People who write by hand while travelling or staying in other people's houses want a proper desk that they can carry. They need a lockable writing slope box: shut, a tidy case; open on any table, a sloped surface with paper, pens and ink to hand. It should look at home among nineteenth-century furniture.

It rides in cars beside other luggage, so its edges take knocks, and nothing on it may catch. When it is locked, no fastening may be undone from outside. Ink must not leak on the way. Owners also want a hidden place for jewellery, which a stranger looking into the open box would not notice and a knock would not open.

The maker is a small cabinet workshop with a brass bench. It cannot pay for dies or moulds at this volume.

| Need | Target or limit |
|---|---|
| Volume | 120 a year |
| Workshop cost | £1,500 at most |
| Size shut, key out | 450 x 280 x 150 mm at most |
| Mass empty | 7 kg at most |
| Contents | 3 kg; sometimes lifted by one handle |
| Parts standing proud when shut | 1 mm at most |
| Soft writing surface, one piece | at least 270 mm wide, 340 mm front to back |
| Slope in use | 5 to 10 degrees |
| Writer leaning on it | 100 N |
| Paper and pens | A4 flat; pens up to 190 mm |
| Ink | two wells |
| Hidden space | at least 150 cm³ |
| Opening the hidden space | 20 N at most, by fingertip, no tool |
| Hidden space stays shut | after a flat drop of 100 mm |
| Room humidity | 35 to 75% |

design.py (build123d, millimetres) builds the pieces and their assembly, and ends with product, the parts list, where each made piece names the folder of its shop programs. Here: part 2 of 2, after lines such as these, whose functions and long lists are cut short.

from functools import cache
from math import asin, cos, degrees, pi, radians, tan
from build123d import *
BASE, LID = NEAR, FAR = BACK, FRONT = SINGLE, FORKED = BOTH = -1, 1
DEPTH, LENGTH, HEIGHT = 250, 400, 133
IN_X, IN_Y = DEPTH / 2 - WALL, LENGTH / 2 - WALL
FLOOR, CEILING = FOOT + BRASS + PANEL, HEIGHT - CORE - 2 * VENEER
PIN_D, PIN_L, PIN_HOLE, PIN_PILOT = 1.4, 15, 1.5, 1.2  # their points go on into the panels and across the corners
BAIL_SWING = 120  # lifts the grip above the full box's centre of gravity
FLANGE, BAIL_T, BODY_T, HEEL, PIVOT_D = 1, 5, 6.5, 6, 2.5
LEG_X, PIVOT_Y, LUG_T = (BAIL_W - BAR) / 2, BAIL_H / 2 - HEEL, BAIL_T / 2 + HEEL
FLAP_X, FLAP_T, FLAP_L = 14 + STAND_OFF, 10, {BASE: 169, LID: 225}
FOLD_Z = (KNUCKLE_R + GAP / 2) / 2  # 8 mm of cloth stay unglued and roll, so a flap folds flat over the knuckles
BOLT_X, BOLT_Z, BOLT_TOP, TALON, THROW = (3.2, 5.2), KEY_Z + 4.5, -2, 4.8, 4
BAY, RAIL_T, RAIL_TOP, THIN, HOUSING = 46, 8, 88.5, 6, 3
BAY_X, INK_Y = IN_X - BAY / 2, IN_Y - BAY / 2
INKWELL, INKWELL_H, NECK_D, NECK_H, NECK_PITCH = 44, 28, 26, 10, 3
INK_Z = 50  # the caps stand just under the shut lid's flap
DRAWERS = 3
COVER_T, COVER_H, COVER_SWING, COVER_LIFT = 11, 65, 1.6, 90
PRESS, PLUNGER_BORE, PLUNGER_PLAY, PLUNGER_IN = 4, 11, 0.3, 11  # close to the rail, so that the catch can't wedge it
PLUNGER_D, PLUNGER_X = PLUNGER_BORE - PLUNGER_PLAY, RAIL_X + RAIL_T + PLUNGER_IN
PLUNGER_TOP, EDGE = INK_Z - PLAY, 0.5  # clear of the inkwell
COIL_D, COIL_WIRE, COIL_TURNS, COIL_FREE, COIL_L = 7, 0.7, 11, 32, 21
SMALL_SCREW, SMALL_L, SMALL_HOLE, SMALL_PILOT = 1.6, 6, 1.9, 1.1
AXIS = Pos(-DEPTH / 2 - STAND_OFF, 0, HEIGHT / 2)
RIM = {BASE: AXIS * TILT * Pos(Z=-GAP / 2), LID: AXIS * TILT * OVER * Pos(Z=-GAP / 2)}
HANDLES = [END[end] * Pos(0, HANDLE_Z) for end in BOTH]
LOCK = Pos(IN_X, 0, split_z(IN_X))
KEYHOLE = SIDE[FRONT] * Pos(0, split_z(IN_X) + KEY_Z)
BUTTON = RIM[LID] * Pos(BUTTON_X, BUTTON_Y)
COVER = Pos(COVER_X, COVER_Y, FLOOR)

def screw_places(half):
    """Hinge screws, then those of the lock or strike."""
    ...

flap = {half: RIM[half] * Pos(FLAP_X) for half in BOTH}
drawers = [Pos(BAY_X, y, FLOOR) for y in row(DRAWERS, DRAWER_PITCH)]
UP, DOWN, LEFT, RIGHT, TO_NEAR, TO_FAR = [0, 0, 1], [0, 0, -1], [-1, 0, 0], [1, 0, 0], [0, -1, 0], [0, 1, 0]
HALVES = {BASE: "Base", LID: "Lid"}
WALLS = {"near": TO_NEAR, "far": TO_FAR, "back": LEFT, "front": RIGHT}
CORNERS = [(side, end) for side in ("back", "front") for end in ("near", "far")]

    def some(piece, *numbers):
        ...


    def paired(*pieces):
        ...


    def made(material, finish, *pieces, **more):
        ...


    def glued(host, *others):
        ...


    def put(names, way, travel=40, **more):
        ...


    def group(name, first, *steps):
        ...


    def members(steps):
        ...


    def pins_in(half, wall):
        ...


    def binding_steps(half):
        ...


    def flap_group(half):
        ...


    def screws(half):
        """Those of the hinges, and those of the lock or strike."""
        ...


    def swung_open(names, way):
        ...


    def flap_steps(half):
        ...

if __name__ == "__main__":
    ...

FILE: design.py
    def handle_steps(n, end):
        return [group(f"handle {n}", f"Handle plate-{n}", put(f"Bail-{n}", [0, end, 0]),
                      put(f"Bail pin-{2 * n - 1}", [-end, 0, 0]), put(f"Bail pin-{2 * n}", [end, 0, 0])),
                put(f"@handle {n}", [0, end, 0]), put(some("Handle screw", *range(4 * n - 3, 4 * n + 1)), [0, -end, 0])]

    def drawer_group(n):
        return group(f"drawer {n}", f"Drawer bottom-{n}", put(some("Drawer side", 2 * n - 1, 2 * n), UP),
                     put(f"Drawer back-{n}", RIGHT), put(f"Drawer front-{n}", LEFT), put(f"Knob-{n}", LEFT))

    def half_joins(name, panel, *ledges):
        wall = {side: f"{name} {side} wall-1" for side in WALLS}
        joins = glued(panel, *wall.values())
        for k, (end, side) in enumerate([("near", "back"), ("far", "front")], 1):
            joins += glued(wall[end], wall["back"], wall["front"], f"{name} end binding-{k}", ledges[k - 1])
            joins += glued(wall[side], f"{name} long binding-{k}")
        joins += [[f"{name} {side} {end} upright-1", wall[leg], "glue"] for side, end in CORNERS for leg in (side, end)]
        joins += glued(f"{name} flap board-1", f"{name} lipping-1", *some(f"{name} cleat", 1, 2), "Leather-1", "Cloth hinge-1")
        return joins + glued(f"{name} lipping-1", *some(f"{name} cleat", 1, 2)) + glued("Cloth hinge-1", wall["back"])

    up_slope, base_out, lid_out = Plane(RIM[BASE]).x_dir, Plane(RIM[BASE]).z_dir, Plane(RIM[LID]).z_dir
    (base_screws, lock_screws), (lid_screws, strike_screws) = map(screws, BOTH)
    button_screw = f"Wood screw-{2 * len(screw_places(LID)) + 1}"
    base_leaves = ["Forked hinge leaf-1", "Single hinge leaf-1", "Hinge pin-2"]
    lid_leaves = ["Forked hinge leaf-2", "Single hinge leaf-2", "Hinge pin-1"]
    lid_shell = [put("Top veneer-1", UP), put("Backing veneer-1", DOWN),  # pressed on between cauls
                 *(put(f"Lid {wall} wall-1", way) for wall, way in WALLS.items()),
                 *binding_steps(LID), put(some("Corner plate", 1, 2, 3, 4), UP),
                 put([*some("End border", 1, 2), *some("Long border", 1, 2), "Plaque-1", "Plaque frame-1"], UP), put("Plaque string-1", UP),
                 put(some("Lid ledge", 1, 2), DOWN, 80), put(["Strike-1", "Friction washer-1"], lid_out), put(strike_screws, lid_out)]
    lid = ["Top panel-1", *members(lid_shell), *lid_leaves, *lid_screws, button_screw]
    boards = {half: members(flap_group(half)["steps"]) for half in BOTH}
    cover = group("cover", "Cover panel-1", put(["Cover lug-1", "Keeper-1", "Ejector spring-1"], RIGHT),
                  put(some("Keeper screw", 1, 2) + some("Spring screw", 1, 2), RIGHT))
    numbers = range(1, DRAWERS + 1)
    fold = {half: (flap[half] * Pos(Z=FOLD_Z)).position for half in BOTH}
    unfolded = {"key.turn": 360, "lid": 180}
    released = {**unfolded, "base flap": 180, "release": PRESS}
    uncovered = {**released, "cover.turn": COVER_SWING, "cover.slide": COVER_LIFT}
    bail_axis = [(place * Pos(0, PIVOT_Y, BAIL_T / 2)).position for place in HANDLES]
    neck = {"d": NECK_D, "pitch": NECK_PITCH}
    LOCK_SET = "38 mm half-mortise lever box lock for a sloping rim"
    INK = "44 mm square glass inkwell with knurled, cork-lined brass screw cap"

    product = {
        "name": "Brass-bound rosewood writing slope",
        "yearly": 120,
        "pieces": {
            **made("rosewood", "rosewood", *paired(*(f"{side} wall" for side in WALLS), "lipping", "cleat"), "Top veneer", "Plaque string", "Pen tray", "Bay lid", "Drawer front"),
            **made("mahogany", "mahogany", *paired("ledge"), "Long ledge", "Backing veneer", "Rail", "Shelf", "Tall divider", "Short divider", "Bearer",
                   "Fixed floor", "Guide floor", "Cover panel", "Cover lug", "Drawer back", "Drawer side"),
            **made("plywood", "plywood", "Top panel"),
            **made("plywood", "mahogany", "Bottom panel", *paired("flap board"), "Drawer bottom"),  # stock sheet, sold faced with mahogany
            **made("brass C360", "brass", *paired("end binding", "long binding", *(f"{side} {end} upright" for side, end in CORNERS)),
                   "Handle plate", "Bail", "Forked hinge leaf", "Single hinge leaf", "Turn button", "Knob", "Catch"),
            **made("brass C260", "brass", "Corner plate", "End border", "Long border", "Plaque", "Plaque frame", "Escutcheon", "Keeper"),
            **made("spring steel", "blackened steel", "Ejector spring", flexible=True),
            **made("stainless steel 304", "steel", "Coil spring"),
            **made("acetal (POM)", "#efe6d0 plastic", "Plunger"),
            **made("leather", "dark green leather", "Leather"),
            **made("fabric", "dark green fabric", "Cloth hinge"),
            **made("felt", "dark green felt", "Felt"),
            "Binding pin": {"bought": f"brass nail {PIN_D} x {PIN_L}, countersunk head", "material": "brass C260", "finish": "brass"},
            "Wood screw": {"bought": "WOOD 2.5x12", "material": "brass C260", "finish": "brass"},
            "Keeper screw": {"bought": "WOOD 1.6x6", "material": "brass C260", "finish": "brass"},
            "Spring screw": {"bought": "round-head wood screw DIN 96 1.6 x 6", "material": "brass C260", "finish": "brass",
                             "threads": [{"male": True, "d": SMALL_SCREW, "pitch": -0.7, "from": [0, 0, 0], "to": [0, 0, -SMALL_L]}]},
            "Handle screw": {"bought": "ISO10642 M2x12", "material": "brass C360", "finish": "brass"},
            "Friction washer": {"bought": "DIN137 M2.5"},
            "Bail pin": {"bought": "hardened dowel pin ISO 8734 2.5 x 14", "material": "spring steel", "finish": "steel"},
            "Hinge pin": {"bought": "ISO2338 2.5x14"},

            "Lock case": {"bought": LOCK_SET, "material": "brass C260", "finish": "brass"},
            "Lock bolt": {"bought": LOCK_SET, "material": "steel DC01", "finish": "steel"},
            "Strike": {"bought": "strike plate of the 38 mm box lock", "material": "brass C260", "finish": "brass"},
            "Key": {"bought": "barrel key of the 38 mm box lock", "material": "cast steel", "finish": "steel"},
            "Inkwell": {"bought": INK, "material": "glass", "finish": "clear",
                        "threads": [{"male": True, **neck, "from": [0, 0, INKWELL_H], "to": [0, 0, INKWELL_H + NECK_H]}]},
            "Inkwell cap": {"bought": INK, "material": "brass C260", "finish": "brass",
                            "threads": [{"male": False, **neck, "from": [0, 0, 2 - NECK_H], "to": [0, 0, 0]}]},
        },
        "bodies": {
            "base": ["Bottom panel-1"],
            "lid": [*lid, "Leather-1"],
            "button": ["Turn button-1"],
            "key": ["Key-1"],
            "bolt": ["Lock bolt-1"],
            "near bail": ["Bail-1"],
            "far bail": ["Bail-2"],
            "release": ["Plunger-1", "Catch-1"],
            "near cap": ["Inkwell cap-1"],
            "far cap": ["Inkwell cap-2"],
            "cover": members(cover["steps"]),
            **{f"drawer {n}": members(drawer_group(n)["steps"]) for n in numbers},
        },

        "joins": [
            *half_joins("Base", "Bottom panel-1", "Long ledge-1", "Base ledge-1"),
            *half_joins("Lid", "Top panel-1", "Lid ledge-1", "Lid ledge-2"),
            *glued("Cloth hinge-1", "Leather-1"),
            *glued("Backing veneer-1", "Top panel-1", *(f"Lid {wall} wall-1" for wall in WALLS)),
            *glued("Top panel-1", "Top veneer-1", "Plaque string-1"),
            *glued("Top panel-1", *some("Corner plate", 1, 2, 3, 4), *some("End border", 1, 2), *some("Long border", 1, 2), "Plaque-1", "Plaque frame-1"),
            *glued("Bottom panel-1", "Felt-1", "Fixed floor-1", "Guide floor-1", *some("Bearer", 1, 2)),
            *glued("Base front wall-1", "Escutcheon-1", "Shelf-1", *some("Tall divider", 1, 2), "Short divider-1"),
            *glued("Rail-1", "Base near wall-1", "Base far wall-1", "Guide floor-1", "Shelf-1", *some("Tall divider", 1, 2), "Short divider-1"),
            *glued("Shelf-1", *some("Bearer", 1, 2, 3, 4, 5, 6)),
            *glued("Cover panel-1", "Cover lug-1"),
            *glued("Bay lid-1", "Knob-4"),
            *glued("Lid front wall-1", button_screw),  # so that the button can't work it loose
            *([f"Handle screw-{n + 1}", f"Handle plate-{n // 4 + 1}", "glue"] for n in range(8)),  # thread lock on a screwed joint
            *(join for n in numbers for end in ("front", "back") for join in glued(f"Drawer {end}-{n}", f"Drawer bottom-{n}", *some("Drawer side", 2 * n - 1, 2 * n))),
            *(join for n in numbers for join in glued(f"Drawer bottom-{n}", *some("Drawer side", 2 * n - 1, 2 * n))),
            *([f"Knob-{n}", f"Drawer front-{n}", "glue"] for n in numbers),
            *([f"Bail pin-{n}", f"Handle plate-{(n + 1) // 2}", "press"] for n in (1, 2, 3, 4)),
            # The binding pins are nails, driven into smaller pilot holes
            *([pin, f"{HALVES[half]} {wall} wall-1", "press"] for half in BOTH for wall in WALLS for pin in pins_in(half, wall)),
            ["Hinge pin-1", "Forked hinge leaf-2", "press"],
            ["Hinge pin-2", "Forked hinge leaf-1", "press"],
            *(["Pen tray-1", bearer, "rests"] for bearer in some("Bearer", 3, 4)),  # tray, bay lid and inkwells lift out
            *(["Bay lid-1", bearer, "rests"] for bearer in some("Bearer", 5, 6)),
            ["Inkwell-1", "Guide floor-1", "rests"],  # it is lifted out before the plunger is pressed
            ["Inkwell-2", "Fixed floor-1", "rests"],
        ],
        "joints": [
            {"name": "key", "type": "turn-slide", "on": "base", "moves": "key", "at": KEYHOLE.position, "axis": RIGHT, "about": LEFT,
             "range": {"turn": [0, 360], "slide": [0, 20]}, "comes_out": True, "holds_by": "hand"},
            # The lock's sprung levers hold the bolt at each end
            {"name": "bolt", "type": "slide", "on": "base", "moves": "bolt", "at": LOCK.position, "axis": TO_FAR, "range": [0, THROW], "holds_by": ["Lock bolt-1", "Lock case-1"]},
            {"name": "lid", "type": "hinge", "on": "base", "moves": "lid", "at": AXIS.position, "axis": TO_NEAR, "range": [0, 180], "after": {"key.turn": 360}, "holds_by": "hand"},
            {"name": "button", "type": "hinge", "on": "lid", "moves": "button", "at": BUTTON.position, "axis": -lid_out, "range": [0, 90],
             "after": unfolded, "holds_by": ["Friction washer-1", "Turn button-1"]},
            {"name": "near bail", "type": "hinge", "on": "base", "moves": "near bail", "at": bail_axis[0], "axis": LEFT, "range": [0, BAIL_SWING], "holds_by": "hand"},
            {"name": "far bail", "type": "hinge", "on": "base", "moves": "far bail", "at": bail_axis[1], "axis": RIGHT, "range": [0, BAIL_SWING], "holds_by": "hand"},
            {"name": "release", "type": "slide", "on": "base", "moves": "release", "at": [PLUNGER_X, -INK_Y, PLUNGER_TOP], "axis": DOWN, "range": [0, PRESS], "after": unfolded},
            # The cover has no pin: its leaf spring swings it behind the far ledge, and a hand then lifts it away
            {"name": "cover", "type": "turn-slide", "on": "base", "moves": "cover", "at": COVER.position, "axis": UP, "about": DOWN,
             "range": {"turn": [0, COVER_SWING], "slide": [0, COVER_LIFT]}, "after": {**released, "cover.turn": COVER_SWING}, "comes_out": True, "holds_by": ["Catch-1", "Keeper-1"]},
            # A drawer is pulled free into the well and lifted out from there
            *({"name": f"drawer {n}", "type": "slide", "on": "base", "moves": f"drawer {n}", "at": drawers[n - 1].position, "axis": LEFT,
               "range": [0, BAY + 2 * RAIL_T], "after": uncovered, "comes_out": True} for n in numbers),
            *({"name": cap, "type": "screw", "on": "base", "moves": cap, "at": [BAY_X, end * INK_Y, INK_Z], "axis": UP, "pitch": NECK_PITCH,
               "range": [0, 360 * NECK_H / NECK_PITCH], "after": unfolded, "comes_out": True} for cap, end in (("near cap", NEAR), ("far cap", FAR))),
        ],
        # Both flaps hang on the one leather and its cloth, which roll and have no fixed axis
        "limbs": [
            {"name": "lid flap", "of": "Leather-1", "box": [[FLAP_X, -IN_Y, 0], [DEPTH, IN_Y, FLAP_T]], "at": fold[LID], "axis": TO_FAR, "range": [0, 180],
             "with": boards[LID], "after": {**unfolded, "button": 90}, "holds_by": ["Turn button-1", "Lid lipping-1"]},
            {"name": "base flap", "of": "Cloth hinge-1", "box": [[FLAP_X, -IN_Y, -FLAP_T], [DEPTH, IN_Y, 0]], "at": fold[BASE], "axis": TO_NEAR, "range": [0, 180],
             "with": [*boards[BASE], "Leather-1"], "after": unfolded, "holds_by": "hand"},
        ],
        "stops": [
            {"joint": "lid", "at": 0, "between": ["Strike-1", "Lock case-1"]},
            {"joint": "lid", "at": 180, "between": ["Lid back wall-1", "Base back wall-1"]},  # the table stops it, and the backs meet half a degree later
            *({"joint": "bolt", "at": at, "between": ["Lock bolt-1", "Lock case-1"]} for at in (0, THROW)),
            *({"joint": "button", "at": at, "between": ["Turn button-1", "Lid front wall-1"]} for at in (0, 90)),
            {"joint": "base flap", "at": 0, "between": ["Base cleat-1", "Base ledge-1"]},
            {"joint": "base flap", "at": 180, "between": ["Base cleat-1", "Forked hinge leaf-1"]},
            {"joint": "lid flap", "at": 0, "between": ["Lid cleat-1", "Lid ledge-1"]},
            {"joint": "lid flap", "at": 180, "between": ["Lid cleat-1", "Forked hinge leaf-2"]},
            *({"joint": f"{end} bail", "at": at, "between": [f"Bail-{n}", f"Handle plate-{n}"]} for n, end in ((1, "near"), (2, "far")) for at in (0, BAIL_SWING)),
            {"joint": "release", "at": 0, "between": ["Catch-1", "Guide floor-1"]},
            {"joint": "release", "at": PRESS, "between": ["Plunger-1", "Bottom panel-1"]},
            *({"joint": f"drawer {n}", "at": 0, "between": [f"Drawer back-{n}", "Base front wall-1"]} for n in numbers),
        ],
        "followers": [{"joint": "bolt", "between": ["Lock bolt-1", "Key-1"], "pushed": True}],
        "springs": [{"copy": "Coil spring-1", "from": ["base", [PLUNGER_X, -INK_Y, FLOOR]], "to": ["release", [PLUNGER_X, -INK_Y, FLOOR + COIL_L]]}],
        "slings": [["Cloth hinge-1", "lid", "lid flap"]],
        # The back rims keep the middle of the leather flat while a flap is lifted
        "bends": [["Leather-1", "Base back wall-1"], ["Cloth hinge-1", "Base flap board-1"], ["Ejector spring-1", "Rail-1"]],
        "order": [
            {"put": ["Bottom panel-1"]},
            put(["Base near wall-1", "Base far wall-1"], UP),
            put("Rail-1", UP, 100),
            put(some("Tall divider", 1, 2) + some("Bearer", 1, 2), UP, 100),
            put("Shelf-1", RIGHT, 60),
            put("Short divider-1", UP, 60),
            put("Base back wall-1", LEFT),
            put("Base front wall-1", RIGHT),
            *binding_steps(BASE),
            put("Escutcheon-1", RIGHT),
            *handle_steps(1, NEAR),
            *handle_steps(2, FAR),
            put([*some("Bearer", 3, 4, 5, 6), "Fixed floor-1", "Guide floor-1"], UP, 100),
            put(["Lock case-1", "Lock bolt-1"], UP),
            put(lock_screws, base_out),
            put("Coil spring-1", UP, 100),
            put("Plunger-1", UP, 100),
            put("Catch-1", LEFT),
            *map(drawer_group, numbers),
            *(put(f"@drawer {n}", LEFT, 60) for n in numbers),
            cover,
            {"put": ["@cover"], "path": [[-20, 0, 0], [0, 0, 100]], "aside": {"Catch-1": [0, 0, -PRESS], "Plunger-1": [0, 0, -PRESS]}},
            put(["Long ledge-1", "Base ledge-1"], UP, 100),
            *flap_steps(BASE),
            put(["Pen tray-1", "Bay lid-1", *some("Inkwell", 1, 2), *some("Inkwell cap", 1, 2)], UP, 60),
            put("Knob-4", UP),
            put("Felt-1", DOWN),
            # The hinges are pinned on the bench, and screwed to the lid and then to the base
            group("near hinge", "Forked hinge leaf-2", put("Single hinge leaf-1", DOWN), put("Hinge pin-1", TO_FAR)),
            group("far hinge", "Forked hinge leaf-1", put("Single hinge leaf-2", UP), put("Hinge pin-2", TO_NEAR)),
            group("lid", "Top panel-1", *lid_shell, put("@near hinge", lid_out), put("@far hinge", lid_out),
                  put(lid_screws, lid_out, aside=swung_open(base_leaves, lid_out)),
                  *flap_steps(LID), put("Turn button-1", lid_out), put(button_screw, lid_out)),
            put("@lid", base_out, aside={"Lock bolt-1": [0, THROW, 0]}),
            put(base_screws, base_out, aside=swung_open([*lid, *boards[LID], "Turn button-1"], base_out)),
            # Cloth and leather are glued down flat, across the open box
            put("Cloth hinge-1", -up_slope),
            put("Leather-1", up_slope, DEPTH),
            put("Key-1", RIGHT),
        ],
        "show": [
            {"move": {"near bail": BAIL_SWING, "far bail": BAIL_SWING, "key.turn": 360}, "seconds": 1},
            {"move": {"lid": 180, "near bail": 0, "far bail": 0}, "seconds": 1.6},
            {"move": {"button": 90, "far cap": 1080}, "seconds": 0.5},
            {"move": {"lid flap": 50}, "seconds": 0.5},
            {"move": {"lid flap": 0}, "seconds": 0.4},
            {"move": {"base flap": 180}, "seconds": 0.9},
            {"move": {"release": PRESS}, "seconds": 0.3},
            {"move": {"cover.turn": COVER_SWING}, "seconds": 0.2},
            {"move": {"cover.slide": COVER_LIFT, "release": 0}, "seconds": 0.6},
            {"move": {"drawer 1": 40, "drawer 2": 30, "drawer 3": 20}, "seconds": 0.7},
        ],
        "carries": [
            {"on": ["Bottom panel-1"], "newtons": 30},  # a well full of paper
            {"on": ["Base flap board-1"], "newtons": 100},  # a writer leans on the open slope
        ],
        "spec": {
            "size": [None, LENGTH, HEIGHT],
            "grams": 6200,
            "loads": [{"joint": "near bail", "newtons": 150}, {"joint": "far bail", "newtons": 150},
                      {"on": "Lid flap board-1", "newtons": 100, "way": UP}],  # downward in use, with the lid turned over
            "work": [{"drive": "key.turn", "by": "finger", "out": "bolt", "travel": THROW, "newtons": 10}],
        },
    }
